**Kick-off memo: tethered six-wheel pipe inspection crawler robot with a raisable camera**

Our buyer fits out sewer survey vans. It has its own reel and console and needs a crawler to go on the end of its tether. Plan for 150 a year.

**Given interfaces**
- Supply: fixed 100 V, 6 A, isolated. The crawler may draw 400 W.
- Tether: 120 m long, 7.5 mm across, with an aramid braid, two 1.0 mm² cores (4.7 ohm out and back) and two twisted pairs of 0.14 mm², one for RS-485 and one for analogue video.

**Job**
- Put the lens on the pipe's axis in bores of 500 to 600 mm. For larger pipes, raise it at least 300 mm above a flat floor, in 20 s or less from the lowest position.
- Let the operator look 120 degrees to either side of straight ahead, and follow a joint round the whole wall as often as wanted without turning back, at 25 degrees a second.
- Light the pipe, and show the way back when reversing.
- Drive at 30 m/min and pull 150 N continuously. A working run is the tether's length, with stops.

**Limits**
- 430 mm wide, 280 mm high when lowered, and 950 mm long with the tether's bend protection.
- 27 kg at most, as two people handle it at the manhole.

**Environment and loads**
- Sewage, grit and knocks; -10 to 50 °C.
- IP68, at 10 m of water. Every sealed room must also hold 0.5 bar from inside.
- A stuck crawler is pulled out by its tether with 1,000 N. None of that may reach the conductors.
- The crew must be able to take the tether off on site without opening a sealed room.

Processes and suppliers are open.

---

**What the pipe asks of wheels and lift**

I start with 224 mm foam-filled scooter tyres, which need no air. In a 500 mm pipe their shoulders touch about 183 mm from the centre and 102 mm below the axle. The axle then lies √(250² − 183²) − 102 = 68 mm below the pipe's axis, so the lens must stand 112 + 68 = 180 mm above the tyres' lowest line. In a 600 mm pipe the same sum gives 248 mm. With the 300 mm for larger pipes, the lift must cover 180 to 300 mm.

**A lift that folds flat**

The deck is 148 mm above the floor, which leaves 132 mm under the height limit. A single-stage column on the deck with 120 mm of stroke would have 12 mm left for guide overlap and both ends, so it loses. A parallelogram folds flat, but with arms of the length I need it moves the camera 328 × (cos 8° − cos 43°) = 85 mm fore and aft. A scissor rises straight.

The arms are 328 mm between pins and work from 8 to 43 degrees. The lens travels from 160 to 338 mm. The chassis has an open bay in front, 84 mm wide, into which the 60 mm camera can sinks 18 mm below deck level.

The nut's force is worst at 8 degrees. Platform, camera, mud and half the arms weigh about 73 N, so the nut needs 73 × cot 8° = 519 N. The drive is rated at 570 N and peaks at 930 N. An 80 N gas spring adds some help. A 145 rpm motor on a Tr10 x 2 screw gives 4.8 mm/s, and the 85 mm stroke takes 18 s. The screw locks itself, and because lifting pulls the nut towards the bearing, the screw is in tension and can't buckle.

The arms are 4 mm stainless 304, cut by laser. With the whole load over the front pins, each inner arm's front roller carries 37 N. At the centre hole that gives 37 × 0.162 = 6.0 N m, and 6,000 / 179 mm³ = 34 MPa of bending.

**Driving wheels beside an open bay**

The bay leaves prongs only 18 mm wide at the front axle. A 36 mm motor at each wheel doesn't fit there, and no shaft can cross. So each side has one motor in the rear hold. A 2:1 bevel pair turns the middle axle, and a row of nine equal spur gears takes the torque to both ends. Fewer, larger gears would need a taller case; these have a pitch diameter of 37.5 mm and run in a room 43 mm high.

The motor turns at 96 rpm, so the wheels turn at 48 rpm: π × 0.224 × 48 = 34 m/min. Each side is rated at 10 N m, which gives 2 × 10 / 0.112 = 179 N of pull. Leaving out gear losses, that asks 5 N m of each motor, or 50 W at its shaft, from 90 W of input. If one end wheel takes a side's whole 17 N m peak, the tooth force is 17 / 0.01875 = 907 N, for which the 42CrMo4 gears must be hardened; the model doesn't call for that yet.

The 125 mm middle wheels don't fit in the 76 mm between the large tyres. Hub extensions therefore carry the tyres outboard, 15 mm clear of the middle wheels. The middle wheels hang 49.5 mm above a flat floor and the skid 64 mm, so a ridge meets a driven wheel first.

The end axles are 12 mm, of stainless 420. With half the crawler's weight on one wheel and a shock factor of three, 360 N at 76 mm from the outer bearing gives 27 N m, or 161 MPa. The bar yields at 600 MPa.

**Seeing the whole wall**

A pan-and-tilt head must steer two axes together to follow a joint. I choose roll and tilt: tilt to the wall, then roll. A 12-way slip ring makes the roll endless, and a 6-way one carries the pod's wires across the tilt axis.

Roll has 1 N m at 30 degrees a second, through a 4:1 spur pair. Tilt has 0.3 N m at the same speed, through a 16:36 belt, and reaches 135 degrees each way. Mud of 0.2 kg on the window needs 0.2 × 9.81 × 0.035 = 0.07 N m; the rest is for seal drag and imbalance. A disc-spring clutch slips at 0.55 N m when the head is knocked.

The front tyres set the fork's length. With the lift at its lowest, the lens is 48 mm above the axles. At that height the tyre's outer shoulder, 176 mm from the centre plane, reaches 96 mm ahead of its axle. A line of sight at 120 degrees runs back 176 × cot 60° = 102 mm before it gets there, so the tilt axis must stand at least 150 + 96 + 102 = 348 mm ahead of the middle axle. At 320 mm the tyres would hide the line by 28 mm. The axis stands at 362 mm, and the line passes the tyres by 14 × sin 60° = 12 mm. I lengthen the fork's cheeks and the belt for this, not the solid root, which would weigh more.

Twelve LEDs sit in a fixed ring round the head and four in the pod. Each pod lamp has its own glass, so no light is piped into the lens window. A sealed rear camera shows the way back.

**Keeping water out**

Chassis, platform and camera are filled with dry nitrogen through valves and have pressure sensors. Covers seal on 1.5 mm cord in grooves 1.15 mm deep, a squeeze of 23%. Axles, lift screw and roll spindle have double lip seals on lands hardened to 55 HRC; the tilt trunnions have O-rings. At 0.5 bar the deck lid is pushed up with about 870 N, shared by 22 M3 screws. At 10 m the 3 mm top lid, which only rests on its rim, sees 0.75 × 0.1 × 74² / 3² = 46 MPa.

**Power and tether**

At the 398 W peak the tether leaves 75 V and carries 5.3 A. An isolated converter that takes 66 to 160 V makes 24 V in the chassis. It sits in a sump whose skid the sewage cools.

The aramid is potted in a steel cone, and the pull runs through barrel, tether head, link and tail block, joined by two 8 mm pins, into the chassis. The cores run on uncut to a plug on the platform. Two cables in free loops join platform and deck: one takes 100 V down, the other brings 24 V up and takes the bus down.

**Making 150 a year**

I avoid casting tools. Housings, gear covers and rims are milled or turned from 6061, pins from stainless 303, and gears are hobbed. The bearing seats of the motor bracket are cut in one set-up, and so are those of the roll housing. The middle tyre is moulded rubber, and the gear guard, which keeps wires off the bevel gears, is sintered nylon. Motors, bevel gears, bearings, seals, connectors, converter, cameras, large tyres and gas spring are bought.

**Assembly and service**

Axles and gears go in from the sides, then the gear covers. Converter, motor unit and drive board go in from above, then the deck. The lift is built as a unit and pinned on. Lamp ring, camera, tail, top lid and rear cover follow, and the wheels go on last, each with one screw.

To change the tether, the crew opens the rear cover, undoes the plug, lifts the lead from its slot, pulls the index plunger and draws the tail pin. No sealed room is opened.

**Check against the brief**

- Lens on the axis at 500 and 600 mm: met, as 180 and 248 mm lie within 160 to 338. Raised lens: met, 338 mm. Lift time: met, 18 s.
- View: met. The pod turns 135 degrees each way, and at 120 degrees the level line of sight clears the lamp ring by 55 mm and, with the lift at its lowest, the front tyres by 12 mm. Below the level, and in a wide picture from as little as 4 degrees behind its middle, the tyres still show. Roll is endless, at 30 degrees a second. Lighting: the ring's 7.2 W has to be tried in the buyer's largest pipe. Rear view: open with the lift down, as the tether lead rises behind the camera.
- Speed: met on a flat floor, 34 m/min. The 31 m/min on the tyres' shoulders in a 500 mm pipe hang on the motor's speed under load, to be measured; below 94 rpm the gearing must change. Pull: of the drive's 179 N, gears, seals and tyres may take 16%; their drag is still to be added up. 150 N also needs a friction coefficient of 0.62 to 0.66. Grip on slime is to be tested. Slime will hardly give that much, and at the full 27 kg it is still 150 / 265 = 0.57: on what surface does the buyer need the 150 N?
- Width 384 mm, lowered height 246 mm over the cover's knob, length 861 mm with pod tilted and bend guard: met, but for the tether lead's loop, which isn't in that height. A longer hold must fit in the 89 mm of length that are left.
- Mass: 23.2 to 24.7 kg by estimate, to be weighed; brakes and a longer hold may add 2.3 kg at most.
- Supply: met for current, 5.3 A. At 398 W, tolerances of converter and current limits can use up the last 2 W, so the peak must come down.
- IP68 at 10 m, 0.5 bar, grit, knocks, and -10 to 50 °C: to be tested. 10 m is 1 bar, and common lip seals bear about 0.5: the nitrogen must make up the rest, or pressure-rated seals are needed.
- Sewage: open, as most 6061 parts are bare beside stainless steel; they need hard anodising.
- Tether pull: the metal parts meet it, with 1,000 × 12.3 / 4 / 50 = 62 MPa of bending in the tail pin, which yields at about 200. The potting is to be tested.
- Tether change: met.
- Volume: the processes suit 150 a year.

Two weak spots of the model that follows must go before its release. With the lift down, the tether lead bends to a radius of about 22 mm, tight for a cable that flexes. It carries 100 V where the crew reaches in, so it needs a wider loop, of the radius that its maker allows for flexing; the room for it has to be worked out, below 280 mm and outside the rear camera's picture. The wheels have no holding brake; the bridges short the motors, so the crawler may creep on a slope. Beside an open manhole it could fall on someone below, so the drive motors need brakes that hold without power but slip before a pull on the tether overloads the gears, if need be in a longer hold, and a lower peak current, as only 2 W of the supply are spare.

Two more stay open. The lift screw has no bellows against grit, and needs one, or wipers on its nut. Peak motor current is for seconds only, and rated torque isn't meant for hours in a dry pipe; as the pull is to be continuous, the motors' heat over a run must be calculated.

design.py (build123d, millimetres) builds the pieces and their assembly, and ends with product, the parts list, where each made piece names the folder of its shop programs. Its other words: bodies: what moves as one, the first standing still; joins: how the copies of a body hold; joints: a tree, each at 0 in the pose drawn; stops: copies that meet at the end of a range; loops: pins that close a linkage; couples: gears, screws, belts and cables; rolls: how it runs on the floor; order: each copy with the way it comes from, and how far; show: about six seconds of the product at work; along: threaded on before the wire is fixed; yearly: how many are made in a year; spec: the ratings, loads, sizes and flows of such a product; drives: what moves each axis; tools: tool points with their payload; harnesses: wires and cables with their ends, holds and runs, cut to length. Part 1 of 4:

FILE: design.py
"""Tethered six-wheel pipe inspection crawler with a scissor lift, a lamp ring and a roll-and-tilt camera."""

import functools
import math

from build123d import *


# The cable reel and the console are the surface station, which is left out: the tether ends open behind the tail
# x runs to the tail. Sizes that end in _Y count from the centre plane; the crawler's left is -y.
SIDES = (-1, 1)
CUT = Mode.SUBTRACT
UP, DOWN, FRONT, REAR, LEFT, RIGHT = (0, 0, 1), (0, 0, -1), (-1, 0, 0), (1, 0, 0), (0, -1, 0), (0, 1, 0)

# Fits, threads and seals
# Journals are k5, and lip seals and polymer bushes come oversize: these press fits are drawn at the nominal size
# Every screw and nut takes medium thread lock, except those next to the acrylic window.
SLIP, PRESS, SEAT, SLIDE = 0.04, 0.03, 0.01, 0.02  # a bearing's seat is M7, or H7 where its outer ring slides in
PITCH = {1.6: 0.35, 2: 0.4, 2.5: 0.45, 3: 0.5, 4: 0.7, 5: 0.8, 6: 1}
CLEAR = {1.6: 1.8, 2: 2.4, 2.5: 2.9, 3: 3.4, 4: 4.5, 5: 5.5, 6: 6.6}
CORD, GROOVE_W, GROOVE_H = 1.5, 2, 1.15
BOARD_T, POD_BOARD_T = 1.6, 1
SEAL_LEAD, SEAL_LEAD_ANGLE = 1, 30  # the lead-in of a bore that a seal enters
EDGE_BREAK = 0.3  # every cut edge that a hand meets is broken so, or the piece is tumbled
TETHER_D, CABLE_D, THIN_CABLE_D, PLUG_D, PLUG_L = 7.5, 5.5, 3.5, 18, 46

# Chassis; heights count from the axles
AXLE_Z, AXLE_PITCH = 112, 150
AXLES_X = (-AXLE_PITCH, 0, AXLE_PITCH)
CHASSIS_X, CHASSIS_Y = 184, 60
BELLY_Z, CASE_Z, SEAT_Z, DECK_Z = -39, 28, 32, 36
BAY_X, BAY_Y, PRONG_R, PRONG_EDGE = -35, 42, 10, 0.5
HOLD_X, HOLD_Y, HOLD_R, FLOOR_Z = (-24, 171), 41, 10.5, -24
SUMP, SUMP_R, SUMP_Z, SKID_Z, SKID_RIM, SKID_SLOPE = (48, 152, -34, 34), 8.5, -38.5, -48, 10, 7
DUCT_X, DUCT_Y, DUCT_Z = -14, 15.5, -33
PORT_Z = -8
RAIL_SCREW_Y = 54.5
DECK_SCREWS_X = [-12.5 + 25 * k for k in range(8)]
PRONG_SCREWS_X = [-176, -64, -44]
LID_SCREWS = [(-31, -17), (-31, 0), (-31, 28), (179, -28), (179, 0), (179, 28)]
LID_RIM, LID_PLAY, LID_LEAD, LID_PAD_X, LID_RECESS_R = 4, 0.3, 0.8, 2, 8.5
ELBOW_X, ELBOW_Y, ELBOW_SPOUT = -14, 12, 20

# Gear cases
MODULE, TEETH, BACKLASH = 1.5, 25, 0.1
GEAR_PITCH = MODULE * TEETH
GEARS_X = [GEAR_PITCH * k for k in range(-4, 5)]
IDLERS_X = [x for x in GEARS_X if x not in AXLES_X]
INNER_BEARING_Y, MIDDLE_BEARING_Y, ROOM_Y, OUTER_BEARING_Y = 43.5, 42, 49, 61
AXLE_SEAL_Y, SEAL_SHOULDER_D, SEAL_SLEEVE_D, SEAL_SLEEVE_L, SEAL_CONE = 70.5, 21, 15, 9.6, 1.1
GEAR_Y, GEAR_W, GEAR_BORE, GEAR_KEYWAY_TO = 50.5, 9, 14, 8.8
COVER_Y, BOSS_Y, BOSS_D, AXLE_END_Y = 64, 78, 36, 97
OUTRIG, LONG_AXLE_END_Y = 14, 121  # the end axles' bosses reach so much further, into the hubs, and take their outer bearings nearer the tyres
ROOM_R, SCREW_R = 21.5, 30
COVER_SCREW_Z = math.sqrt(SCREW_R**2 - (GEAR_PITCH / 2) ** 2)
COVER_SCREWS = [(x + GEAR_PITCH / 2, s * COVER_SCREW_Z) for x in GEARS_X[:-1] for s in SIDES] + [(e * 175, s * 17) for e in SIDES for s in SIDES]
GEAR_KEY, WHEEL_KEY, PINION_KEY, KEYWAY_TO = (51, 59), (81, 95), (5, 23), 7.8  # DIN 6885
CHIP_GROOVE, CHIP_GROOVE_D, JACK_X = (110, 113), 16.6, 178
VALVE_X, VALVE_Y, COVER_RIB = -2 * GEAR_PITCH, 70, (66, 118, -12, 12)

# Drive motors
MOTOR_Y, MOTOR_X, MOTOR_D, MOTOR_CAN_D, MOTOR_L, MOTOR_PILOT = 20, 49, 36, 35.8, 108, 20
BEVEL_TEETH, BEVEL_W, GEAR_SET_SCREW, BEVEL_HEX, HEX_PLAY, BEVEL_HEX_Y = (15, 30), 8, 17, 10, 0.1, (28, 42.2)
PINION_BEARINGS_X, PINION_END_X = (25.5, 35.5), 45
BRACKET_X, BRACKET_TOP, BRACKET_Y, BRACKET_SCREWS_X = (24, 44), 20, 40.5, (29, 39)
FOOT_Y, FOOT_Z, FOOT_WAY_X, FOOT_SCREW_Z = 30, -25.5, 60, 11.5
PLATE_SCREWS, MOTOR_SCREW_X = [(e * 36, s * 16) for e in SIDES for s in SIDES], 46
CRADLE_X, CROWN_END_X, CROWN_Z, LEAD_ROOM_Z, LEAD_ROOM_R, BEDDING, TOE_X, TOE_T = (106, 156), 131, 19.6, 11, 5.5, 0.3, 160, 4
DRIVE_BOARD = (35, 145, -40, 40)
DRIVE_BOARD_SCREWS = [(x, s * y) for x, y in ((39.5, 31), (140, 36)) for s in SIDES]
DRIVE_BOARD_PEGS = [(DRIVE_BOARD[1] - 4.7, s * 23) for s in SIDES]  # Micro-Fit sockets
BRIDGE_X, BRIDGE_OFFSET = 120, 1.3
CONVERTER_X, BRICK, BRICK_HOLES, BRICK_STANDOFF = 118, (61, 57.9, 12.7), (50.8, 48.3), 0.5  # DOSA half brick
CONVERTER_SCREWS = [(CONVERTER_X + e * BRICK_HOLES[0] / 2, s * BRICK_HOLES[1] / 2) for e in SIDES for s in SIDES]
BRICK_ROW, BRICK_PINS = 24.13, (-17.78, -7.62, 0, 7.62, 17.78)  # DOSA half brick
POWER_PADS_X = 57
POWER_PINS, OUTLET_PADS = [(CONVERTER_X + x, BRICK_ROW) for x in BRICK_PINS[::4]], [(POWER_PADS_X, DUCT_Y + s * 3) for s in SIDES]
POWER_BOARD, POWER_BOARD_Z = (52, 150.5, -32.5, 32.5), SUMP_Z + BRICK[2] + BRICK_STANDOFF + BOARD_T  # it lies face down on the converter
GEAR_GUARD_X, GEAR_GUARD_Y, GEAR_GUARD_T, APRON_Z, GEAR_GUARD_SCREWS_X = (-7, 13.5), 25.5, 1.5, 16, (-2, 7.5)

# Wheels; lengths count outward from the centre plane
TYRE_D, TYRE_W, TYRE_Y, TREAD_BLOCKS = 224, 74, 155, 54
BEAD_D, BEAD_W, RIM_D, RIM_W, RIM_SPLIT_Y, RIM_HUB_Y, SPOKES = 102, 54, 120, 62, 160, 168, 10  # 4 inch rim
HUB_Y, HUB_SEAM, RIM_WEB, RIM_PILOT, WHEEL_SCREW = 79, (89, 90), 4, 16, 5
SMALL_TYRE_D, SMALL_HUB_D, SMALL_WHEEL_Y, LUGS = 125, 82, (67, 103), 28

# Lift
ARM_L, ARM_W, SHEET = 328, 18, 4
ARM_ANGLE, LOWEST, HIGHEST = 42, 8, 43
PIVOT_X, PIVOT_Z, PIN_D, BUSH_D, CROSS_BAR_AT = 163, 46, 8, 10, 18
INNER_ARM_Y, OUTER_ARM_Y, RAIL_Y = 36.7, 41.8, 47
RAIL_FOOT_Z = DECK_Z + 3
RAIL_RIB_Z = RAIL_FOOT_Z + 4  # a low rib joins each rail's two cheeks, so that its foot does not bow on the mill
CENTRE_CLIP_Y, ROLLER_CLIP_Y = 46.9, 52.3
SLIDER_X, SLOT_FRONT, SLOT_REAR = (PIVOT_X - ARM_L * math.cos(math.radians(a)) for a in (ARM_ANGLE, LOWEST, HIGHEST))
RISE = ARM_L * math.sin(math.radians(ARM_ANGLE))
PLATFORM_Z = AXLE_Z + PIVOT_Z + RISE
STRUT_Y, STRUT_FOOT, STRUT_HEAD = -28, (-29, PIVOT_Z), (177, -22)
STRUT_SCREWS_X = (-18.5, -11.5)

# Platform; heights count from the upper pins
HOUSING_X, HOUSING_TOP, TOP_Z, PLATE_BOTTOM, PLATE_END_X = (-188, 20), 27, 30, -13, 188
TRAY, TRAY_FLOOR, TRAY_BOTTOM = (-176, 0, -37, 37), 14, 10
FRONT_WALL_X, KEEL_X, KEEL_Y, KEEL_Z = -175, -62, 34, -24
SCREW_SEAL_X, SHOULDER_X = -60, -12
CARRIER_X, CARRIER_D, CARRIER_SCREW_X, HUMP_Z = (-52, -22), 34, -40.5, 21
NUT_SEAT, LIFT_D, LIFT_LEAD, LIFT_THREAD_X, LIFT_SET_SCREW_X = 6.5, 10, 2, (-173.5, -68), -34  # Tr10 x 2
LIFT_TIP_D, LIFT_RELIEF_D, LIFT_CONE_X = 6, 7.4, (-64.5, -61)
TOP_LID_END_X, WELL_X, LIFT_MOTOR_L, CAP_END_X = 12, -35, 78, 74
CAP_SEAL_D, CAP_SEAL_X, CAP_THREAD_X = 37, 16.5, (4, 12)
NECK_SEAL_D, NECK_SEAL_X, NECK_THREAD_X, NECK_STEP_X, NECK_HEAD_X, NECK_D, NECK_BORE = 12, 17, (6, 13), 28, (78, 92), 16, 5.5
TOP_SCREWS = [(x, s * y) for x, y in ((-183, 30), (-128, 43.3), (-49, 43.3), (7, 30)) for s in SIDES]
SIDE_SCREWS = [(-181.5, 19), (-181.5, 4), (14, 19), (14, 1)]
REAR_PLATE_X, REAR_SCREWS, SPARE_SCREW_X = (173, 181), [(177, 19), (177, -3)], 146
POWER_PORT, BUS_PORT, LEAD_PORT, REAR_VIEW_PORT = (-26, -15.5), (26, -15.5), (28, 10), (-28, 10)
REAR_CAMERA_Z = 13
MAIN_BOARD, MAIN_BOARD_Z = (-170, -80, -36, 36), 16.5
MAIN_BOARD_SCREWS = [(x, s * 32) for x in (-163, -104) for s in SIDES]
HINGE_X, HINGE_Z, HINGE_Y, HINGE_SCREWS_X = 16, 33, 31, (25.5, 32.5)
FLAP_X, FLAP_T, FLAP_WINDOW, KNOB_X, COVER_OPEN = (21, 178), 3, (25, 50, -21, 21), 171, 177.7
MAGNET_Y, MAGNET_Z, HINGE_CLIP_Y, GROMMET_NECK = 11.5, 7.5, 46.2, 10

# Camera and lamp ring; y and z count from the roll axis, but the holder's heights from the upper pins
CAMERA_DROP, ROLL, CAMERA_D = 44, -12, 60
CAMERA_Z = PLATFORM_Z - CAMERA_DROP
HOLDER_X, HOLDER_Y, CLAMP_Z, FEED_Z = (-208, HOUSING_X[0]), 42, -CAMERA_DROP - 43, 20
HOLDER_SCREWS = [(s * 17, z) for z in (-3, 18) for s in SIDES]
HOLDER_PINS, FEED_MOUTH = [(s * 30, 4) for s in SIDES], 11.4
HOOD_SCREW = (-217, 75.2)
RING_D, RING_X, RING_STEP_X, RING_BACK_X, BEZEL_T, HOOD_Z = 160, -246, -234, -218, 6, 40
RING_GROOVES, RING_GROOVE_D = [(RING_X + x, RING_X + x + 1.5) for x in (2.5, 7)], RING_D - 2
RING_SCREWS = [(38 * math.sin(math.radians(a)), 38 * math.cos(math.radians(a))) for a in (-60, 0, 60)]
LAMP_R, LAMPS, LAMP_ROOM, LAMP_SEALS_R, WINDOW_T, RING_SCREW_X = 61, 12, 6, (50, 72), 3, -220
ROLL_BEARINGS_X, CAN_X, CAN_BORE, ROLL_PLATE_X = (-239, -222), (-222, -136), 54, (-204, -200)
CAN_MOUTH, CAN_RAMP_X, COLLAR_T, KEY_PIN_R = 55.2, (-213.5, -211.5), 4, 35
ROLL_MODULE, ROLL_TEETH, ROLL_GEAR_X, ROLL_GEAR_BORE, ROLL_NUT_X = 0.5, (14, 56), (-210.5, -204.5), 14, -215
NOSE_D, STEADY_Y, STEADY_W, STEADY_T, INDEX_R, INDEX_L, GAS_WAY_R = 5, 7, 9, 4, 10.5, 6, 4.9
ROLL_BACKLASH, ROLL_SHIFT, ROLL_KEYWAY_TO, ROLL_MOTOR_L, SLIP_RING_L = 0.05, 0.3, 8.4, 42, 22
LAND_FILLET = 0.6  # at the foot of the spindle's hardened land
ROLL_MOTOR_Z = ROLL_MODULE * sum(ROLL_TEETH) / 2
ROLL_PLATE_SCREWS = [(s * y, z) for y, z in ((19.5, -7.5), (14, 15)) for s in SIDES]
KEEPER_Y, CAN_SCREW_X, CAN_PORT, CAN_VALVE, CAMERA_PLUG = 18.9, -217, (-11, -1), (13, -11), (19, 18)
HEAD_BOARD, HEAD_BOARD_Z, SHELF_SCREW = (-198, -143, -21.5, 21.5), -14, (5, -18.3)
HEAD_BOARD_SCREWS = [(-194, -11), (-194, 11), (-147, 0)]
FORK_D, FORK_X, TILT_X, GAP_X, GAP_Z, CHEEK_Z, CHEEK_Y, CAP_Z = 82, (-392.3, -247), -362.3, -277, 22.5, 31.5, 30, 37.5  # so far forward, the lens looks past the front tyres at 120 degrees
CHEEK_ROOM, CHEEK_FLOOR, TILT_BEARING_Z = (-375.3, -256, -14.5, 14.5), 30, 26
FINS, FIN_CREST_X, FIN_TAPER, FIN_W = [(-13, 35), (-6.5, 37), (0, 38), (6.5, 37), (13, 35)], -266, 8, 4
CREASE_X, NOSE_SLOPE, FACET_Y, FACET_SLOPE = -376.3, 18, (18, 26), 30
CHEEK_SCREWS = [(x, s * y) for x, y in ((-365.3, 20.5), (-327, 20.5), (-289, 20.5), (-251, 16.5)) for s in SIDES]
TILT_MOTOR, TILT_MOTOR_Z, TILT_MOTOR_L, TILT_MOTOR_BORE, LOOM_HOLE = (-263.8, 7), 27, 58, 14, (-266, -7)
TILT_PLATE_X, TILT_PLATE_SCREWS, BELT_TAKE_UP = (-275, -257), [(-269.5, -6.5), (-262.5, -6.5)], 0.8
PULLEYS_D, PULLEY_Z, PULLEY_W, BELT_W = (9.7, 22.4), 30.7, 5, 4  # GT2, 16 and 36 teeth
CLUTCH_WEB, CLUTCH_SPRING_H, POD_GAS_WAY = 2, 0.6, 2
POD_R, POD_Z, POD_EDGE, POD_SPLIT, POD_FACE, TILT_RANGE, STOP_R = 41, 22, 4, -12, -35, 135, 11
POD_ROOM, POD_MOUTH, POD_ROOM_R = (-22.5, 22.5, -17.5, 17.5), (-28, 28, -17.5, 17.5), 4.2
FACE_SCREWS = [(e * 34, s * 11) for e in SIDES for s in SIDES]
POD_LAMPS, LENS_WINDOW_D, LENS_HOLE_D, LAMP_GLASS_L = [(e * 16, s * 9.5) for e in SIDES for s in SIDES], 27, 24, 3
TILT_RING_D, TILT_RING_L, TILT_ROTOR_L, STAY_X = 5.5, 11, 2, -372.1
POD_BOARD_X, POD_PADS_Y = -30.5, 17.5
ZOOM_X, ZOOM_BLOCK = (-27.5, 31), (-21, 21, -15, 17)  # a compact 10x block, 32 x 42 x 58.5
ZOOM_BRACKET_X, ZOOM_BRACKET_Y = (-6, 2), 27.5
ZOOM_SCREWS, ZOOM_BRACKET_SCREWS = [(-2, s * 4) for s in SIDES], [(24.3, s * 9.5) for s in SIDES]

# Tail; y and z count from its axis
TAIL_Z, TAIL_BLOCK_X, TAIL_BLOCK_Y, TAIL_PIVOT_X, LINK_PIN_X = 8, (CHASSIS_X, 226), 26, 212, 242
LINK_T, LINK_H, TAIL_REST, TAIL_KNOB_Y = 12, 16, (221.5, -10), -21
TAIL_SCREWS = [(e * 12.5, s * 10) for e in SIDES for s in SIDES]
TETHER_HEAD_X, BARREL_X, LEAD_X = (234, 318), 284, 260
TAIL_GROOVE_D, TAIL_GROOVES = 5, [(s * TAIL_KNOB_Y - 2.2, s * TAIL_KNOB_Y + 2.2) for s in SIDES]
FLAT_Z, FILL_X, VENT_Y = 12.5, 273, -14.3
HEAD_BORE = 17  # the jacketed lead is drawn from it out of the gland's hole on a radius of three diameters
ANCHOR_X, ANCHOR_D, SPIGOT_X, CONE_D = (278, 299), 20, 296, (15, 9.5)
GUARD_X, GUARD_R, GUARD_WIRE, GUARD_PITCH, GUARD_TURNS, SLEEVE_X = 306, 9, 2, 7.5, 14, (ANCHOR_X[1] + 0.5, 458)


def around(radius, count, start=0):
    """Points on a circle."""
    return [(radius * math.cos(a), radius * math.sin(a)) for a in (math.radians(start + 360 * k / count) for k in range(count))]


MOTOR_SCREWS = around(14, 4, 45)
RIM_SCREWS = around(13, 5)
BEZEL_SCREWS = around(76.5, 12) + around(45, 6)
LAMP_BOARD_HOLES = around(LAMP_R, 4, 60)
LAMP_BOARD_SCREWS = [(-u, v) for u, v in LAMP_BOARD_HOLES]  # the board faces forward
SPINDLE_SCREWS = around(22.5, 4, 45)
CAN_SCREWS = around(1, 3, 30)


# Sketches and features

def at(point, way=UP, x_dir=None):
    """A place whose z axis points that way."""
    return Plane(point, x_dir or (RIGHT if abs(way[0]) > 0.99 else REAR), way).location


def rect(u0, u1, v0, v1, radius=0, grow=0):
    with BuildSketch() as sketch:
        with Locations(((u0 + u1) / 2, (v0 + v1) / 2)):
            size = abs(u1 - u0) + 2 * grow, abs(v1 - v0) + 2 * grow
            RectangleRounded(*size, radius + grow) if radius else Rectangle(*size)
    return sketch.sketch


def discs(d, centres=((0, 0),), bore=0):
    with BuildSketch() as sketch:
        with Locations(*centres):
            Circle(d / 2)
            if bore:
                Circle(bore / 2, mode=CUT)
    return sketch.sketch


def hexagon(across_flats):
    with BuildSketch() as sketch:
        RegularPolygon(across_flats / 2, 6, major_radius=False)
    return sketch.sketch


def flatted(d):
    """A bore for a motor's shaft, which has a flat of 0.5."""
    return discs(d) - rect(-d, d, d / 2 - 0.49, d)


def slot(a, b, width):
    with BuildSketch() as sketch:
        SlotCenterPoint(((a[0] + b[0]) / 2, (a[1] + b[1]) / 2), b, width)
    return sketch.sketch


def outline(*corners):
    """A polygon of (u, v) corners; a third number rounds the corner."""
    with BuildSketch() as sketch:
        Polygon(*[c[:2] for c in corners], align=None)
        for u, v, radius in (c for c in corners if len(c) > 2):
            fillet(sketch.vertices().sort_by_distance((u, v, 0))[0], radius)
    return sketch.sketch


def both_ways(*corners):
    """Corners at +u, followed by their mirror images."""
    return [*corners, *[(-c[0], *c[1:]) for c in reversed(corners)]]


def both_sides(*corners):
    """Corners at +v, followed by their mirror images."""
    return [*corners, *[(c[0], -c[1], *c[2:]) for c in reversed(corners)]]


def plane_at(axis, height):
    """Sketches are drawn in (y, z) across X, (x, z) across Y and (x, y) across Z."""
    return {"X": Plane.YZ.offset(height), "Y": Plane.XZ.offset(-height), "Z": Plane.XY.offset(height)}[axis]


def pad(sketch, axis, start, end, mode=Mode.ADD):
    way = Vector({"X": REAR, "Y": RIGHT, "Z": UP}[axis]) * math.copysign(1, end - start)
    extrude(plane_at(axis, start) * sketch, abs(end - start), way, mode=mode)


def pocket(sketch, axis, start, end):
    pad(sketch, axis, start, end, CUT)


def half_section(profile):
    """A sketch from (diameter, length) corners; a third number chamfers the corner."""
    points, corners = [Vector(c[0] / 2, c[1]) for c in profile], []
    for k, (point, corner) in enumerate(zip(points, profile)):
        neighbours = points[k - 1], points[(k + 1) % len(points)]
        corners += [point + (n - point).normalized() * corner[2] for n in neighbours] if len(corner) > 2 else [point]
    return outline(*[(p.X, p.Y) for p in corners])


def turned(*profile, axis="Z", mode=Mode.ADD):
    plane = {"Z": Plane.XZ, "X": Plane.YX, "Y": Plane.XY}[axis]
    revolve(plane * half_section(profile), getattr(Axis, axis), mode=mode)


def bore(points, way, *profile):
    """Holes of a (diameter, depth) profile, which go in that way from the points."""
    with BuildPart() as tool:
        turned((0, 0), *profile)
    add([at(p, way) * tool.part for p in points], mode=CUT)


def drill_point(d, depth):
    return (d, depth), (0, depth + d / 2 / math.tan(math.radians(70)))


def drilled(points, way, d, depth, pointed=False):
    bore(points, way, (d, 0), *(drill_point(d, depth) if pointed else ((d, depth), (0, depth))))


def chamfered(points, way, d, depth, mouth):
    """Seats with a lead-in of 45 degrees."""
    bore(points, way, (mouth, 0), (d, (mouth - d) / 2), (d, depth), (0, depth))


def seal_mouth(d):
    """The first two corners of a bore of d that a seal enters."""
    return (d + 2 * SEAL_LEAD * math.tan(math.radians(SEAL_LEAD_ANGLE)), 0), (d, SEAL_LEAD)


def tapped(points, way, d, depth):
    """Blind threads, with the tap drill's hole under them."""
    core = d - PITCH[d]
    bore(points, way, (d, 0), (d, depth), (core, depth), *drill_point(core, depth + 2 * PITCH[d]))


def counterbored(points, way, d, head_depth, depth):
    head = {1.6: 3.3, 2: 4.2, 2.5: 5, 3: 6, 4: 8, 5: 9.5}[d]
    bore(points, way, (head, 0), (head, head_depth), (CLEAR[d], head_depth), (CLEAR[d], depth), (0, depth))


def countersunk(points, way, d, depth, sunk=0):
    """For ISO 10642 heads."""
    head = 2.24 * d + 2 * sunk
    bore(points, way, (head, 0), (CLEAR[d], (head - CLEAR[d]) / 2), (CLEAR[d], depth), (0, depth))


def ring_groove(d, bore_d, middle):
    """Corners of an O-ring's groove on a spigot of d that seals in bore_d, in rising order."""
    a, b, root = middle - GROOVE_W / 2, middle + GROOVE_W / 2, bore_d - 2 * GROOVE_H
    return (d, a), (root, a), (root, b), (d, b)


def seal_groove(line, axis, face, way):
    """The groove along line(0); line(grow) gives a sketch that is larger by so much all round."""
    pocket(line(GROOVE_W / 2) - line(-GROOVE_W / 2), axis, face, face + way * GROOVE_H)


def flank(module, teeth, backlash, shift=0):
    """(radius, half angle) up an involute tooth of 20 degrees, from root to tip."""
    pitch, pressure = module * teeth / 2, math.radians(20)
    base, root, tip = pitch * math.cos(pressure), pitch + (shift - 1.25) * module, pitch + (shift + 1) * module
    half = (module * (math.pi / 2 + 2 * shift * math.tan(pressure)) - backlash) / 2 / pitch + math.tan(pressure) - pressure
    start = max(base, root + 0.1 * module)
    rolls = [(r, math.acos(min(base / r, 1))) for r in (root, *(start + (tip - start) * f for f in (0, 0.12, 0.35, 0.65, 1)))]
    return [(r, half - math.tan(roll) + roll) for r, roll in rolls]


def spur(module, teeth, backlash, shift=0):
    """A gear's outline, with a tooth on +u."""
    side, step = flank(module, teeth, backlash, shift), 2 * math.pi / teeth
    polar = lambda r, a: Vector(r * math.cos(a), r * math.sin(a))
    rim = []
    for middle in (k * step for k in range(teeth)):
        rising, falling = ([polar(r, middle + s * a) for r, a in side] for s in SIDES)
        rim += [Edge.make_line(*rising[:2]), Edge.make_spline(rising[1:]), Edge.make_three_point_arc(rising[-1], polar(side[-1][0], middle), falling[-1]),
                Edge.make_spline(falling[:0:-1]), Edge.make_line(falling[1], falling[0]),
                Edge.make_three_point_arc(falling[0], polar(side[0][0], middle + step / 2), polar(side[0][0], middle + step - side[0][1]))]
    return Face(Wire(rim))


def gear_room(grow=0):
    """Round the row of gears, and inside the cover's screws."""
    r = ROOM_R + grow
    dx, dz = GEAR_PITCH / 2 * r / SCREW_R, COVER_SCREW_Z * r / SCREW_R
    with BuildSketch() as sketch:
        with BuildLine():
            for s in SIDES:
                for x in GEARS_X[1:-1]:
                    ThreePointArc((x - dx, s * dz), (x, s * r), (x + dx, s * dz))
                for x in GEARS_X[:-1]:
                    ThreePointArc((x + dx, s * dz), (x + GEAR_PITCH / 2, s * (COVER_SCREW_Z - SCREW_R + r)), (x + GEAR_PITCH - dx, s * dz))
                ThreePointArc((s * (AXLE_PITCH - dx), dz), (s * (AXLE_PITCH + r), 0), (s * (AXLE_PITCH - dx), -dz))
        make_face()
    return sketch.sketch


def case_seal(grow):
    return gear_room(2.5 + grow)


def deck_seal(grow):
    return rect(*HOLD_X, -HOLD_Y, HOLD_Y, HOLD_R, 2.5 + grow)


def tray_seal(grow):
    return rect(*TRAY, 6, 2.3 + grow)


def cheek_seal(grow):
    return rect(*CHEEK_ROOM, 7, 2.2 + grow)


def pod_seal(grow):
    return rect(*POD_MOUTH, POD_ROOM_R, 2.2 + grow)


# Chassis and wheel drive

def foot_way():
    """The motor bracket's foot slides in it; its sides and its front end set both bevel meshes."""
    return rect(BRACKET_X[0], FOOT_WAY_X, -FOOT_Y, FOOT_Y, 6.5) + discs(13, [(BRACKET_X[0] + 4.4, s * (FOOT_Y - 4.4)) for s in SIDES])


def ducts():
    """They take the converter's leads under the motor bracket: 24 V on the left, 100 V on the right."""
    return Sketch() + [slot((DUCT_X, s * DUCT_Y), (SUMP[0] + SUMP_R, s * DUCT_Y), 2 * SUMP_R) for s in SIDES]


def make_chassis():
    with BuildPart() as part:
        pad(outline((-CHASSIS_X, -CASE_Z, PRONG_R), (BAY_X, -CASE_Z), (BAY_X, BELLY_Z), (CHASSIS_X, BELLY_Z), (CHASSIS_X, SEAT_Z),
                    (BAY_X, SEAT_Z), (BAY_X, DECK_Z), (-CHASSIS_X, DECK_Z)), "Y", -CHASSIS_Y, CHASSIS_Y)
        pad(rect(*SUMP, SUMP_R, SKID_RIM), "Z", SKID_Z, BELLY_Z)  # the skid under the converter, which the flow cools
        chamfer(edges().group_by(Axis.Z)[0], SKID_SLOPE)
        pocket(rect(-CHASSIS_X - 20, BAY_X, -BAY_Y, BAY_Y, 13), "Z", BELLY_Z, DECK_Z)
        pocket(outline(*both_sides((-CHASSIS_X, BAY_Y + PRONG_EDGE), (PRONG_EDGE - CHASSIS_X, BAY_Y))), "Z", BELLY_Z, DECK_Z)  # the edges of the bay's mouth are broken
        pocket(rect(*HOLD_X, -HOLD_Y, HOLD_Y, HOLD_R), "Z", FLOOR_Z, SEAT_Z)
        seal_groove(deck_seal, "Z", SEAT_Z, -1)
        tapped([(x, y, SEAT_Z) for x, y in LID_SCREWS], DOWN, 3, 7)
        for s in SIDES:
            inward = (0, -s, 0)
            pocket(gear_room(), "Y", s * ROOM_Y, s * CHASSIS_Y)
            seal_groove(case_seal, "Y", s * CHASSIS_Y, -s)
            chamfered([(x, s * ROOM_Y, 0) for x in AXLES_X[::2]], inward, 24 + SLIDE, ROOM_Y - INNER_BEARING_Y, 25)  # bearing 6901
            drilled([(x, s * INNER_BEARING_Y, 0) for x in AXLES_X[::2]], inward, 20, 0.3)
            chamfered([(0, s * ROOM_Y, 0)], inward, 28 + SLIDE, ROOM_Y - MIDDLE_BEARING_Y, 29)  # bearing 6001
            drilled([(0, s * MIDDLE_BEARING_Y, 0)], inward, 20, MIDDLE_BEARING_Y - HOLD_Y)
            drilled([(x, s * ROOM_Y, 0) for x in IDLERS_X], inward, 8, ROOM_Y - INNER_BEARING_Y)
            drilled([(GEAR_PITCH / 2, s * ROOM_Y, 0)], inward, 3.4, ROOM_Y - HOLD_Y)  # lets the nitrogen through
            tapped([(x, s * CHASSIS_Y, z) for x, z in COVER_SCREWS], inward, 3, 7)
            tapped([(x, s * RAIL_SCREW_Y, SEAT_Z) for x in DECK_SCREWS_X], DOWN, 3, 7)
            tapped([(x, s * RAIL_SCREW_Y, DECK_Z) for x in PRONG_SCREWS_X], DOWN, 3, 8)
        pocket(foot_way(), "Z", FOOT_Z, FLOOR_Z)
        tapped([(x, 0, FOOT_Z) for x in BRACKET_SCREWS_X], DOWN, 5, 9.2)  # all threads in the floor are blind
        pocket(rect(*SUMP, SUMP_R), "Z", SUMP_Z, FLOOR_Z)
        pocket(ducts(), "Z", DUCT_Z, FLOOR_Z)
        tapped([(x, y, SUMP_Z) for x, y in CONVERTER_SCREWS], DOWN, 3, 6)
        tapped([(x, 0, FLOOR_Z) for x in GEAR_GUARD_SCREWS_X], DOWN, 3, 7.5)
        tapped([(TOE_X, 0, FLOOR_Z)], DOWN, 4, 9.2)
        tapped([(CHASSIS_X, y, TAIL_Z + z) for y, z in TAIL_SCREWS], FRONT, 4, 9.2)
        drilled([(BAY_X, 0, PORT_Z)], REAR, 16, HOLD_X[0] - BAY_X)  # M16 x 1.5
    return part.part


def lid_rim(grow=0):
    """It stiffens the deck lid all round, and pilots it in the hold."""
    return rect(*HOLD_X, -HOLD_Y, HOLD_Y, HOLD_R, grow - LID_PLAY)


def make_deck_lid():
    low, inset = SEAT_Z - LID_RIM, LID_PLAY + LID_RIM
    with BuildPart() as part:
        pad(rect(BAY_X + LID_PLAY, CHASSIS_X, -CHASSIS_Y, CHASSIS_Y), "Z", SEAT_Z, DECK_Z)
        pad(lid_rim(), "Z", low, SEAT_Z)
        chamfer(edges().group_by(Axis.Z)[0], LID_LEAD)
        pocket(rect(LID_PAD_X, HOLD_X[1] - inset, inset - HOLD_Y, HOLD_Y - inset, LID_RECESS_R), "Z", low, SEAT_Z)  # ahead of it a pad stays for the threads
        drilled([(x, y, DECK_Z) for x, y in LID_SCREWS + [(x, s * RAIL_SCREW_Y) for x in DECK_SCREWS_X for s in SIDES]], DOWN, CLEAR[3], 4)
        drilled([(ELBOW_X, s * ELBOW_Y, DECK_Z) for s in SIDES], DOWN, 12, 8)  # M12 x 1
        tapped([(x, STRUT_Y, DECK_Z) for x in STRUT_SCREWS_X], DOWN, 3, 5.5)
    return part.part


def outrig(x):
    return OUTRIG if x else 0


def make_gear_cover():
    with BuildPart() as part:
        pad(rect(-CHASSIS_X + 2, CHASSIS_X - 2, -CASE_Z, CASE_Z, 9), "Y", CHASSIS_Y, COVER_Y)
        pad(discs(16, [(VALVE_X, 0)]) + rect(*COVER_RIB, 4), "Y", COVER_Y, VALVE_Y)
        for x in AXLES_X:
            pad(discs(BOSS_D, [(x, 0)]), "Y", COVER_Y, BOSS_Y + outrig(x))
            chamfered([(x, CHASSIS_Y, 0)], RIGHT, 28 + SLIDE, OUTER_BEARING_Y + outrig(x) + 8.2 - CHASSIS_Y, 30)  # bearing 6001
            drilled([(x, CHASSIS_Y, 0)], RIGHT, SEAL_SHOULDER_D, BOSS_Y + outrig(x) - CHASSIS_Y)
            bore([(x, BOSS_Y + outrig(x), 0)], LEFT, *seal_mouth(24), (24, BOSS_Y - AXLE_SEAL_Y), (0, BOSS_Y - AXLE_SEAL_Y))  # seal 15 x 24 x 7
        drilled([(x, CHASSIS_Y, 0) for x in IDLERS_X], RIGHT, 8, 2.8)
        drilled([(VALVE_X, VALVE_Y, 0)], LEFT, 6, VALVE_Y - CHASSIS_Y)  # M6
        pocket(slot((VALVE_X - 5, 0), (VALVE_X + 5, 0), 2), "Y", CHASSIS_Y, CHASSIS_Y + 2.8)  # gas way past the idler pin
        drilled([(x, CHASSIS_Y, z) for x, z in COVER_SCREWS], RIGHT, CLEAR[3], COVER_Y - CHASSIS_Y)
        drilled([(s * JACK_X, CHASSIS_Y, 0) for s in SIDES], RIGHT, 3, COVER_Y - CHASSIS_Y)  # M3: two of its screws jack the cover off
    return part.part


def keyseat(width, start, end, floor):
    """DIN 6885 form A, on the +x side of a shaft along z."""
    pocket(slot((0, start + width / 2), (0, end - width / 2), width), "X", floor, floor + 10)


def axle(inner_end, shoulder, out, end):
    collar = GEAR_Y + GEAR_W
    turned((0, inner_end), (12, inner_end, 0.5), (12, shoulder), (GEAR_BORE + PRESS, shoulder, 0.3), (GEAR_BORE + PRESS, collar), (16, collar),
           (16, OUTER_BEARING_Y + out), (12, OUTER_BEARING_Y + out), (12, BOSS_Y + out), (12 - SLIP, BOSS_Y + out), (12 - SLIP, end, 0.6), (0, end))
    keyseat(4, *GEAR_KEY, GEAR_BORE / 2 - 2.5)
    keyseat(4, *[y + out for y in WHEEL_KEY], 3.5)
    tapped([(0, 0, end)], DOWN, WHEEL_SCREW, 10)


def make_end_axle():
    with BuildPart() as part:
        axle(INNER_BEARING_Y + 0.2, INNER_BEARING_Y + 6, OUTRIG, LONG_AXLE_END_Y)
    return part.part


def make_middle_axle():
    with BuildPart() as part:
        axle(BEVEL_HEX_Y[0], MIDDLE_BEARING_Y + 8, 0, AXLE_END_Y)
        pocket(discs(13) - hexagon(BEVEL_HEX - HEX_PLAY), "Z", *BEVEL_HEX_Y)
    return part.part


def make_seal_sleeve():
    """The hard land of an axle seal. The lips pass clear over the wheel's keyseat, and its cone leads them up."""
    d, length = SEAL_SLEEVE_D, SEAL_SLEEVE_L
    with BuildPart() as part:
        turned((12.6, 0), (d, 0), (d, length - SEAL_CONE), (d - 1, length), (12 - SLIDE, length), (12 - SLIDE, 0.6))
    return part.part


def make_axle_gear():
    with BuildPart() as part:
        pad(spur(MODULE, TEETH, BACKLASH), "Z", 0, GEAR_W)
        turned((0, 0), (GEAR_BORE + 0.6, 0), (GEAR_BORE, 0.3), (GEAR_BORE, GEAR_W - 0.3), (GEAR_BORE + 0.6, GEAR_W), (0, GEAR_W), mode=CUT)
        pocket(rect(0, GEAR_KEYWAY_TO, -2, 2), "Z", 0, GEAR_W)  # DIN 6885, 4 wide
    return part.part


def make_idler_gear():
    with BuildPart() as part:
        pad(spur(MODULE, TEETH, BACKLASH), "Z", 0, GEAR_W)
        turned((0, 0), (20, 0), (20, 1), (22 - SEAT, 1), (22 - SEAT, GEAR_W - 0.4), (22.8, GEAR_W), (0, GEAR_W), mode=CUT)  # bearing 608
    return part.part


def make_idler_pin():
    foot, collar, tip = INNER_BEARING_Y + 0.4, GEAR_Y + 1, CHASSIS_Y + 2.4
    with BuildPart() as part:
        turned((0, foot), (8 + PRESS, foot, 0.4), (8 + PRESS, ROOM_Y), (11, ROOM_Y), (11, collar), (8, collar), (8, collar + 7.5),
               (8 - SLIP, collar + 7.5), (8 - SLIP, tip, 0.4), (0, tip))
    return part.part


def motor_wall(*foot):
    """Bracket and plate; the notch in the top is room for the board's leads."""
    return outline(*both_ways(*foot, (BRACKET_Y, -BRACKET_TOP), (BRACKET_Y, BRACKET_TOP))) - rect(-21, 21, BRACKET_TOP - 3, BRACKET_TOP + 12, 5.5)


def make_motor_bracket():
    front, back = BRACKET_X
    with BuildPart() as part:
        pad(motor_wall((FOOT_Y - SLIDE, FOOT_Z), (FOOT_Y - SLIDE, FLOOR_Z + 2.5, 4.2)), "X", front, back)
        chamfered([(back, s * MOTOR_Y, 0) for s in SIDES], FRONT, 30 + SLIDE, back - PINION_BEARINGS_X[0] + 0.05, 31)  # bearings 6903
        drilled([(back, s * MOTOR_Y, 0) for s in SIDES], FRONT, 26.5, back - front)
        tapped([(back, y, z) for y, z in PLATE_SCREWS], FRONT, 3, 7.8)
        pocket(rect(-8.6, 8.6, FOOT_SCREW_Z, BRACKET_TOP + 9, 4.2), "X", front, back)
        drilled([(x, 0, FOOT_Z) for x in BRACKET_SCREWS_X], UP, CLEAR[5], FOOT_SCREW_Z - FOOT_Z)
        tapped([(x, y, BRACKET_TOP) for x, y in DRIVE_BOARD_SCREWS[:2]], DOWN, 3, 5.2)
    return part.part


def make_motor_plate():
    front, spigot, motors = BRACKET_X[1], PINION_BEARINGS_X[1] + 7, [(s * MOTOR_Y, 0) for s in SIDES]
    with BuildPart() as part:
        pad(motor_wall(), "X", front, MOTOR_X)
        pad(discs(30 - SLIDE, motors, bore=25), "X", spigot, front)  # they centre the motors on the bearings, and take the pinions' thrust
        drilled([(front, y, z) for y, z in motors], REAR, MOTOR_PILOT, MOTOR_X - front)
        counterbored([(spigot, y + u, v) for y, _ in motors for u, v in MOTOR_SCREWS], REAR, 3, MOTOR_SCREW_X - spigot, MOTOR_X - spigot)
        drilled([(front, y, z) for y, z in PLATE_SCREWS], REAR, CLEAR[3], MOTOR_X - front)
    return part.part


def make_pinion_spacer():
    length = PINION_BEARINGS_X[1] - PINION_BEARINGS_X[0] - 7
    with BuildPart() as part:
        turned((17.2, 0), (20.5, 0), (20.5, length), (17.2, length))
    return part.part


def lead_room():
    """Behind the cradle's crown, for the leads of the drive board's sockets."""
    return rect(CROWN_END_X, CRADLE_X[1] + 15, -31, 31, LEAD_ROOM_R)


def make_motor_cradle():
    """It takes the heat of both motors and both bridges down to the floor, and lies there on heat paste."""
    front, back = CRADLE_X
    with BuildPart() as part:
        pad(rect(front, back, -BRACKET_Y, BRACKET_Y), "Z", FLOOR_Z, BRACKET_TOP)
        pad(outline(*both_sides((back, BRACKET_Y), (TOE_X + 4, 28))), "Z", FLOOR_Z, FLOOR_Z + TOE_T)
        pocket(rect(*SUMP, SUMP_R), "Z", FLOOR_Z, FLOOR_Z + TOE_T)  # clear of the power board
        pocket(rect(front, CROWN_END_X + LEAD_ROOM_R, -BRACKET_Y, BRACKET_Y), "Z", CROWN_Z, BRACKET_TOP)
        pocket(lead_room(), "Z", LEAD_ROOM_Z, BRACKET_TOP)
        drilled([(front, s * MOTOR_Y, 0) for s in SIDES], REAR, MOTOR_CAN_D + 2 * BEDDING, back - front)
        drilled([(TOE_X, 0, FLOOR_Z)], UP, CLEAR[4], TOE_T)
        tapped([(x, y, BRACKET_TOP) for x, y in DRIVE_BOARD_SCREWS[2:]], DOWN, 3, 7.2)
    return part.part


def make_gear_guard():
    """It walls the wires off from both bevel pairs, from the floor to the lid and back to the motor bracket."""
    (sill, wall), t = GEAR_GUARD_X, GEAR_GUARD_T
    front, back, step, low, high = HOLD_X[0] + 0.5, BRACKET_X[0] - 0.5, 2.7, SEAT_Z - 4.6, SEAT_Z - 0.6
    with BuildPart() as part:
        pad(outline((front, FLOOR_Z), (wall, FLOOR_Z), (wall, APRON_Z - t, 2.5), (back, APRON_Z - t), (back, high), (step, high), (step, low), (front, low)), "Y", -GEAR_GUARD_Y, GEAR_GUARD_Y)
        pocket(outline((front, FLOOR_Z), (sill, FLOOR_Z), (sill, FLOOR_Z + t), (wall - t, FLOOR_Z + t), (wall - t, APRON_Z, 4), (back, APRON_Z), (back, high), (front, high)),
               "Y", t - GEAR_GUARD_Y, GEAR_GUARD_Y - t)
        drilled([(x, 0, FLOOR_Z) for x in GEAR_GUARD_SCREWS_X], UP, CLEAR[3], t)
    return part.part


# Wheels

def axle_seat(mouth, floor):
    """12 mm; the axle's end bears on its floor."""
    chamfered([(0, 0, mouth)], UP, 12, floor - mouth, 13)


def make_hub_extension():
    shoulder, floor = RIM_SPLIT_Y - RIM_WEB, LONG_AXLE_END_Y + 8
    with BuildPart() as part:
        turned((CLEAR[WHEEL_SCREW], HUB_Y), (44, HUB_Y, 0.5), (44, HUB_Y + 3), (56, HUB_Y + 3, 1.5), (56, HUB_Y + 20, 1.5), (36, HUB_Y + 20), (36, shoulder, 0.5),
               (RIM_PILOT - 0.06, shoulder), (RIM_PILOT - 0.06, RIM_HUB_Y - 1, 0.6), (11, RIM_HUB_Y - 1), (11, floor), (CLEAR[WHEEL_SCREW], floor))
        pocket(discs(58, bore=54.5), "Z", *HUB_SEAM)
        drilled([(0, 0, HUB_Y)], UP, BOSS_D + 1.5, OUTRIG)  # it shrouds the cover's boss and seal
        axle_seat(HUB_Y + OUTRIG, LONG_AXLE_END_Y)
        pocket(discs(CHIP_GROOVE_D), "Z", *CHIP_GROOVE)
        pocket(rect(0, KEYWAY_TO, -2, 2), "Z", HUB_Y + OUTRIG, CHIP_GROOVE[0])  # DIN 6885, 4 wide
        tapped([(x, y, shoulder) for x, y in RIM_SCREWS], DOWN, 4, 9.2)
    return part.part


def make_spoked_rim():
    face, lip, half = TYRE_Y + RIM_W / 2, TYRE_Y + BEAD_W / 2, 180 / SPOKES
    with BuildSketch() as window:
        Circle(47)
        Circle(23, mode=CUT)
        for s in SIDES:
            with Locations(Rot(0, 0, s * half)):
                Rectangle(200, 4, mode=CUT)
                with Locations((0, s * 50)):
                    Rectangle(200, 100, mode=CUT)
        fillet(window.vertices(), 3.5)
    with BuildPart() as part:
        turned((RIM_PILOT, RIM_SPLIT_Y, 0.4), (38, RIM_SPLIT_Y), (100, lip - 1), (100, lip), (RIM_D, lip, 1), (RIM_D, face, 1), (100, face), (38, RIM_HUB_Y), (RIM_PILOT, RIM_HUB_Y))
        for k in range(SPOKES):
            pocket(Rot(0, 0, 2 * half * k) * window.sketch, "Z", RIM_SPLIT_Y, face)
        drilled([(x, y, RIM_SPLIT_Y) for x, y in RIM_SCREWS], UP, CLEAR[4], RIM_HUB_Y - RIM_SPLIT_Y)
    return part.part


def make_inner_rim():
    face, lip, web, end = TYRE_Y - RIM_W / 2, TYRE_Y - BEAD_W / 2, RIM_SPLIT_Y - RIM_WEB, TYRE_Y + BEAD_W / 2 - 3
    with BuildPart() as part:
        turned((RIM_PILOT, web, 0.4), (BEAD_D - 8, web), (BEAD_D - 8, face, 2), (RIM_D, face, 1), (RIM_D, lip, 1), (BEAD_D, lip), (BEAD_D, end, 0.6),
               (BEAD_D - 8, end, 1), (BEAD_D - 8, RIM_SPLIT_Y), (RIM_PILOT, RIM_SPLIT_Y))
        drilled([(x, y, web) for x, y in RIM_SCREWS], UP, CLEAR[4], RIM_WEB)
    return part.part


def make_middle_hub():
    back, face = SMALL_WHEEL_Y
    with BuildPart() as part:
        turned((CLEAR[WHEEL_SCREW], HUB_Y), (BOSS_D + 12, HUB_Y), (BOSS_D + 12, back, 1), (SMALL_HUB_D, back, 1), (SMALL_HUB_D, face, 1), (62, face), (54, face - 3), (CLEAR[WHEEL_SCREW], face - 3))
        axle_seat(HUB_Y, AXLE_END_Y)
        pocket(slot((0, 0), (KEYWAY_TO, 0), 4), "Z", HUB_Y, WHEEL_KEY[1] + 0.5)  # DIN 6885, 4 wide
    return part.part


def make_middle_tyre():
    back, face = SMALL_WHEEL_Y[0], SMALL_WHEEL_Y[1] - 1
    crown = back + 15
    with BuildPart() as part:
        turned((SMALL_HUB_D + 0.1, back), (SMALL_TYRE_D, back), (SMALL_TYRE_D - 1, crown), (SMALL_TYRE_D - 9, face - 9), (SMALL_TYRE_D - 26, face), (SMALL_HUB_D + 0.1, face))
        gap = half_section([(SMALL_TYRE_D - 8, back), (SMALL_TYRE_D + 4, back), (SMALL_TYRE_D + 4, face), (SMALL_TYRE_D - 33, face), (SMALL_TYRE_D - 17, face - 10), (SMALL_TYRE_D - 9, crown)])
        cutter = extrude(Plane.XZ * gap, 2.2, both=True, mode=Mode.PRIVATE)
        with PolarLocations(0, LUGS):
            add(cutter, mode=CUT)
    return part.part


# Lift

def base_rail():
    foot, top, inner = RAIL_FOOT_Z, PIVOT_Z + 8.5, RAIL_Y
    pad(rect(-CHASSIS_X + 1, CHASSIS_X - 3, DECK_Z, foot), "Y", inner, RAIL_SCREW_Y + 4)
    pad(outline((-CHASSIS_X + 1, foot), (SLOT_REAR + 36, foot), (SLOT_REAR + 8, top, 12), (SLOT_FRONT - 7, top, 12)), "Y", inner, inner + SHEET)
    pad(outline((PIVOT_X - 30, foot), (CHASSIS_X - 3, foot), (PIVOT_X + 9, top, 8), (PIVOT_X - 7, top, 8)), "Y", inner, inner + SHEET)
    pad(rect(SLOT_REAR, PIVOT_X, foot, RAIL_RIB_Z), "Y", inner, inner + SHEET)
    pocket(slot((SLOT_FRONT, PIVOT_Z), (SLOT_REAR, PIVOT_Z), BUSH_D + 0.1), "Y", inner, inner + SHEET)
    drilled([(PIVOT_X, inner, PIVOT_Z)], RIGHT, PIN_D, SHEET)
    drilled([(x, RAIL_SCREW_Y, foot) for x in PRONG_SCREWS_X + DECK_SCREWS_X], DOWN, CLEAR[3], 3)
    ramps = [e for e in edges().filter_by(Axis.Y) if abs(e.center().Z - RAIL_RIB_Z) < 0.01 and SLOT_REAR < e.center().X < PIVOT_X]
    fillet(ramps, 8)


def make_right_rail():
    with BuildPart() as part:
        base_rail()
    return part.part


def make_left_rail():
    with BuildPart() as part:
        base_rail()
        mirror(about=Plane.XZ, mode=Mode.REPLACE)
    return part.part

def make_scissor_arm():
    with BuildPart() as part:
        pad(slot((-ARM_L, 0), (0, 0), ARM_W), "Z", 0, SHEET)
        drilled([(x, 0, 0) for x in (0, -ARM_L / 2, -ARM_L)], UP, BUSH_D, SHEET)
        countersunk([(-CROSS_BAR_AT, 0, SHEET)], DOWN, 4, SHEET)
    return part.part


def tapped_rod(d, half_length, thread, depth):
    with BuildPart() as part:
        turned((0, -half_length), (d, -half_length, 0.4), (d, half_length, 0.4), (0, half_length))
        for s in SIDES:
            tapped([(0, 0, s * half_length)], (0, 0, -s), thread, depth)
    return part.part


def make_outer_cross_bar():
    return tapped_rod(10, OUTER_ARM_Y, 4, 9.2)


def make_inner_cross_bar():
    return tapped_rod(10, INNER_ARM_Y, 4, 9.2)


def make_pivot_rod():
    return tapped_rod(PIN_D - SLIP, RAIL_Y + SHEET, 5, 9.5)


def clip_end(start):
    """Corners of a pin's end, with the groove of a DIN 6799 clip of size 6."""
    d = PIN_D - SLIP
    return (d, start), (6, start), (6, start + 0.75), (d, start + 0.75), (d, start + 2.5, 0.5), (0, start + 2.5)


def headed_pin(clip_y):
    with BuildPart() as part:
        turned((0, INNER_ARM_Y - 1.5), (13, INNER_ARM_Y - 1.5, 0.5), (13, INNER_ARM_Y), (PIN_D - SLIP, INNER_ARM_Y), *clip_end(clip_y))
    return part.part


def make_centre_pin():
    return headed_pin(CENTRE_CLIP_Y)


def make_slider_pin():
    return headed_pin(ROLLER_CLIP_Y)


def make_slot_roller():
    with BuildPart() as part:
        turned((PIN_D, 0), (BUSH_D, 0, 0.3), (BUSH_D, SHEET + 0.2), (13, SHEET + 0.2), (13, SHEET + 1.2, 0.3), (PIN_D, SHEET + 1.2))
    return part.part


def make_arm_spacer():
    length = RAIL_Y - OUTER_ARM_Y - 0.1
    with BuildPart() as part:
        turned((PIN_D + 0.1, 0), (13, 0), (13, length, 0.3), (PIN_D + 0.1, length))
    return part.part


def make_cross_head():
    half = [(22, 15, 1), (12, 15), (12, OUTER_ARM_Y - 0.1, 0.3), (PIN_D - SLIP, OUTER_ARM_Y - 0.1), *clip_end(ROLLER_CLIP_Y)]
    with BuildPart() as part:
        turned(*[(c[0], -c[1], *c[2:]) for c in reversed(half)], *half, axis="Y")
        for s in SIDES:
            pocket(rect(-16, 16, -12, 12), "X", s * NUT_SEAT, s * 12)
        drilled([(-NUT_SEAT, 0, 0)], REAR, 16, 2 * NUT_SEAT)
        pocket(rect(-12, 12, MAGNET_Y - 3.5, 16), "Z", MAGNET_Z + 0.5, 12)  # the magnet stands free of the steel on this step
        drilled([(0, MAGNET_Y, MAGNET_Z + 0.5)], DOWN, 4.1, 0.5)
    return part.part


def make_lift_nut():
    with BuildPart() as part:
        turned((LIFT_D, -NUT_SEAT - 3), (21, -NUT_SEAT - 3, 0.4), (21, -NUT_SEAT), (16 + PRESS, -NUT_SEAT), (16 + PRESS, NUT_SEAT + 2, 0.5), (LIFT_D, NUT_SEAT + 2), axis="X")  # Tr10 x 2; the knurled seat is drawn plain
    return part.part


def make_lift_screw():
    tip, seat, end = HOUSING_X[0] + 6, CARRIER_X[0], CARRIER_X[1] - 7.5
    with BuildPart() as part:
        # Tr10 x 2, which passes clear through the lip seal; a cone leads the lips up to their ground land. M10 x 0.75 for the lock nut.
        turned((0, tip), (LIFT_TIP_D - SLIP, tip, 0.5), (LIFT_TIP_D - SLIP, LIFT_THREAD_X[0]), (LIFT_D, LIFT_THREAD_X[0], 1.2), (LIFT_D, LIFT_THREAD_X[1]), (LIFT_RELIEF_D, LIFT_THREAD_X[1]),
               (LIFT_RELIEF_D, LIFT_CONE_X[0]), (LIFT_D, LIFT_CONE_X[0]), (12, LIFT_CONE_X[1]), (12, seat), (10, seat), (10, end, 0.5), (0, end), axis="X")
        drilled([(end, 0, 0)], FRONT, 5, 10, pointed=True)
        drilled([(LIFT_SET_SCREW_X, 0, 5)], DOWN, 3, 5)  # M3
        drilled([(LIFT_SET_SCREW_X, 5, 0)], LEFT, 3, 5)  # M3
    return part.part


def make_motor_carrier():
    front, back, d = *CARRIER_X, CARRIER_D - SLIP
    with BuildPart() as part:
        turned((26 - SEAT, front, 0.3), (d, front, 0.8), (d, back, 0.5), (10, back), (10, back - 4), (23, back - 4), (23, front + 8.1), (26 - SEAT, front + 8.1), axis="X")  # bearing 6000
        drilled([(back, s * 8.5, 0) for s in SIDES], FRONT, CLEAR[3], 4)
        drilled([(CARRIER_SCREW_X, 0, CARRIER_D / 2)], DOWN, 4, 7)  # M4
        drilled([(LIFT_SET_SCREW_X, 0, CARRIER_D / 2)], DOWN, 4.5, 7)  # for the hex key
        drilled([(LIFT_SET_SCREW_X, CARRIER_D / 2, 0)], LEFT, 4.5, 7)
    return part.part


def make_motor_cap():
    seat, (tip, relief), d = HOUSING_X[1], CAP_THREAD_X, CAP_SEAL_D - 2 * SLIP
    with BuildPart() as part:
        turned((32, tip), (36, tip, 1), (36, relief), (34, relief), (34, relief + 2), (d, relief + 2, 0.4), *ring_groove(d, CAP_SEAL_D, CAP_SEAL_X), (d, seat),
               (41, seat), (41, CAP_END_X, 2), (0, CAP_END_X), (0, CAP_END_X - 6), (32, CAP_END_X - 6), axis="X")  # M36 x 1.5
        drilled([(CAP_END_X, s * 12, 0) for s in SIDES], FRONT, 4.1, 3, pointed=True)  # for a pin spanner
        drilled([(CAP_END_X, 0, 0)], FRONT, 6, 6)  # M6, for the platform's fill valve
    return part.part


def make_socket_neck():
    """It carries the tether socket back past the motor cap and its valve, to where a hand gets round the plug."""
    seat, (tip, relief), (head, end), d = HOUSING_X[1], NECK_THREAD_X, NECK_HEAD_X, NECK_SEAL_D - 2 * SLIP
    with BuildPart() as part:
        turned((NECK_BORE, tip), (10, tip, 0.7), (10, relief), (8.5, relief), (8.5, relief + 2), (d, relief + 2, 0.3), *ring_groove(d, NECK_SEAL_D, NECK_SEAL_X), (d, seat),
               (NECK_D, seat), (NECK_D, head), (NECK_D + 3, head), (NECK_D + 3, end, 0.5), (NECK_BORE, end), axis="X")  # M10 x 1
        bore([(end, 0, 0)], FRONT, (12, 0), (12, 10.5), (11, 10.5), *drill_point(11, end - NECK_STEP_X))  # M12 x 1
        for s in SIDES:
            pocket(rect(head, end, -NECK_D, NECK_D), "Z", s * (NECK_D + 1) / 2, s * NECK_D)  # for a 17 mm spanner
    return part.part
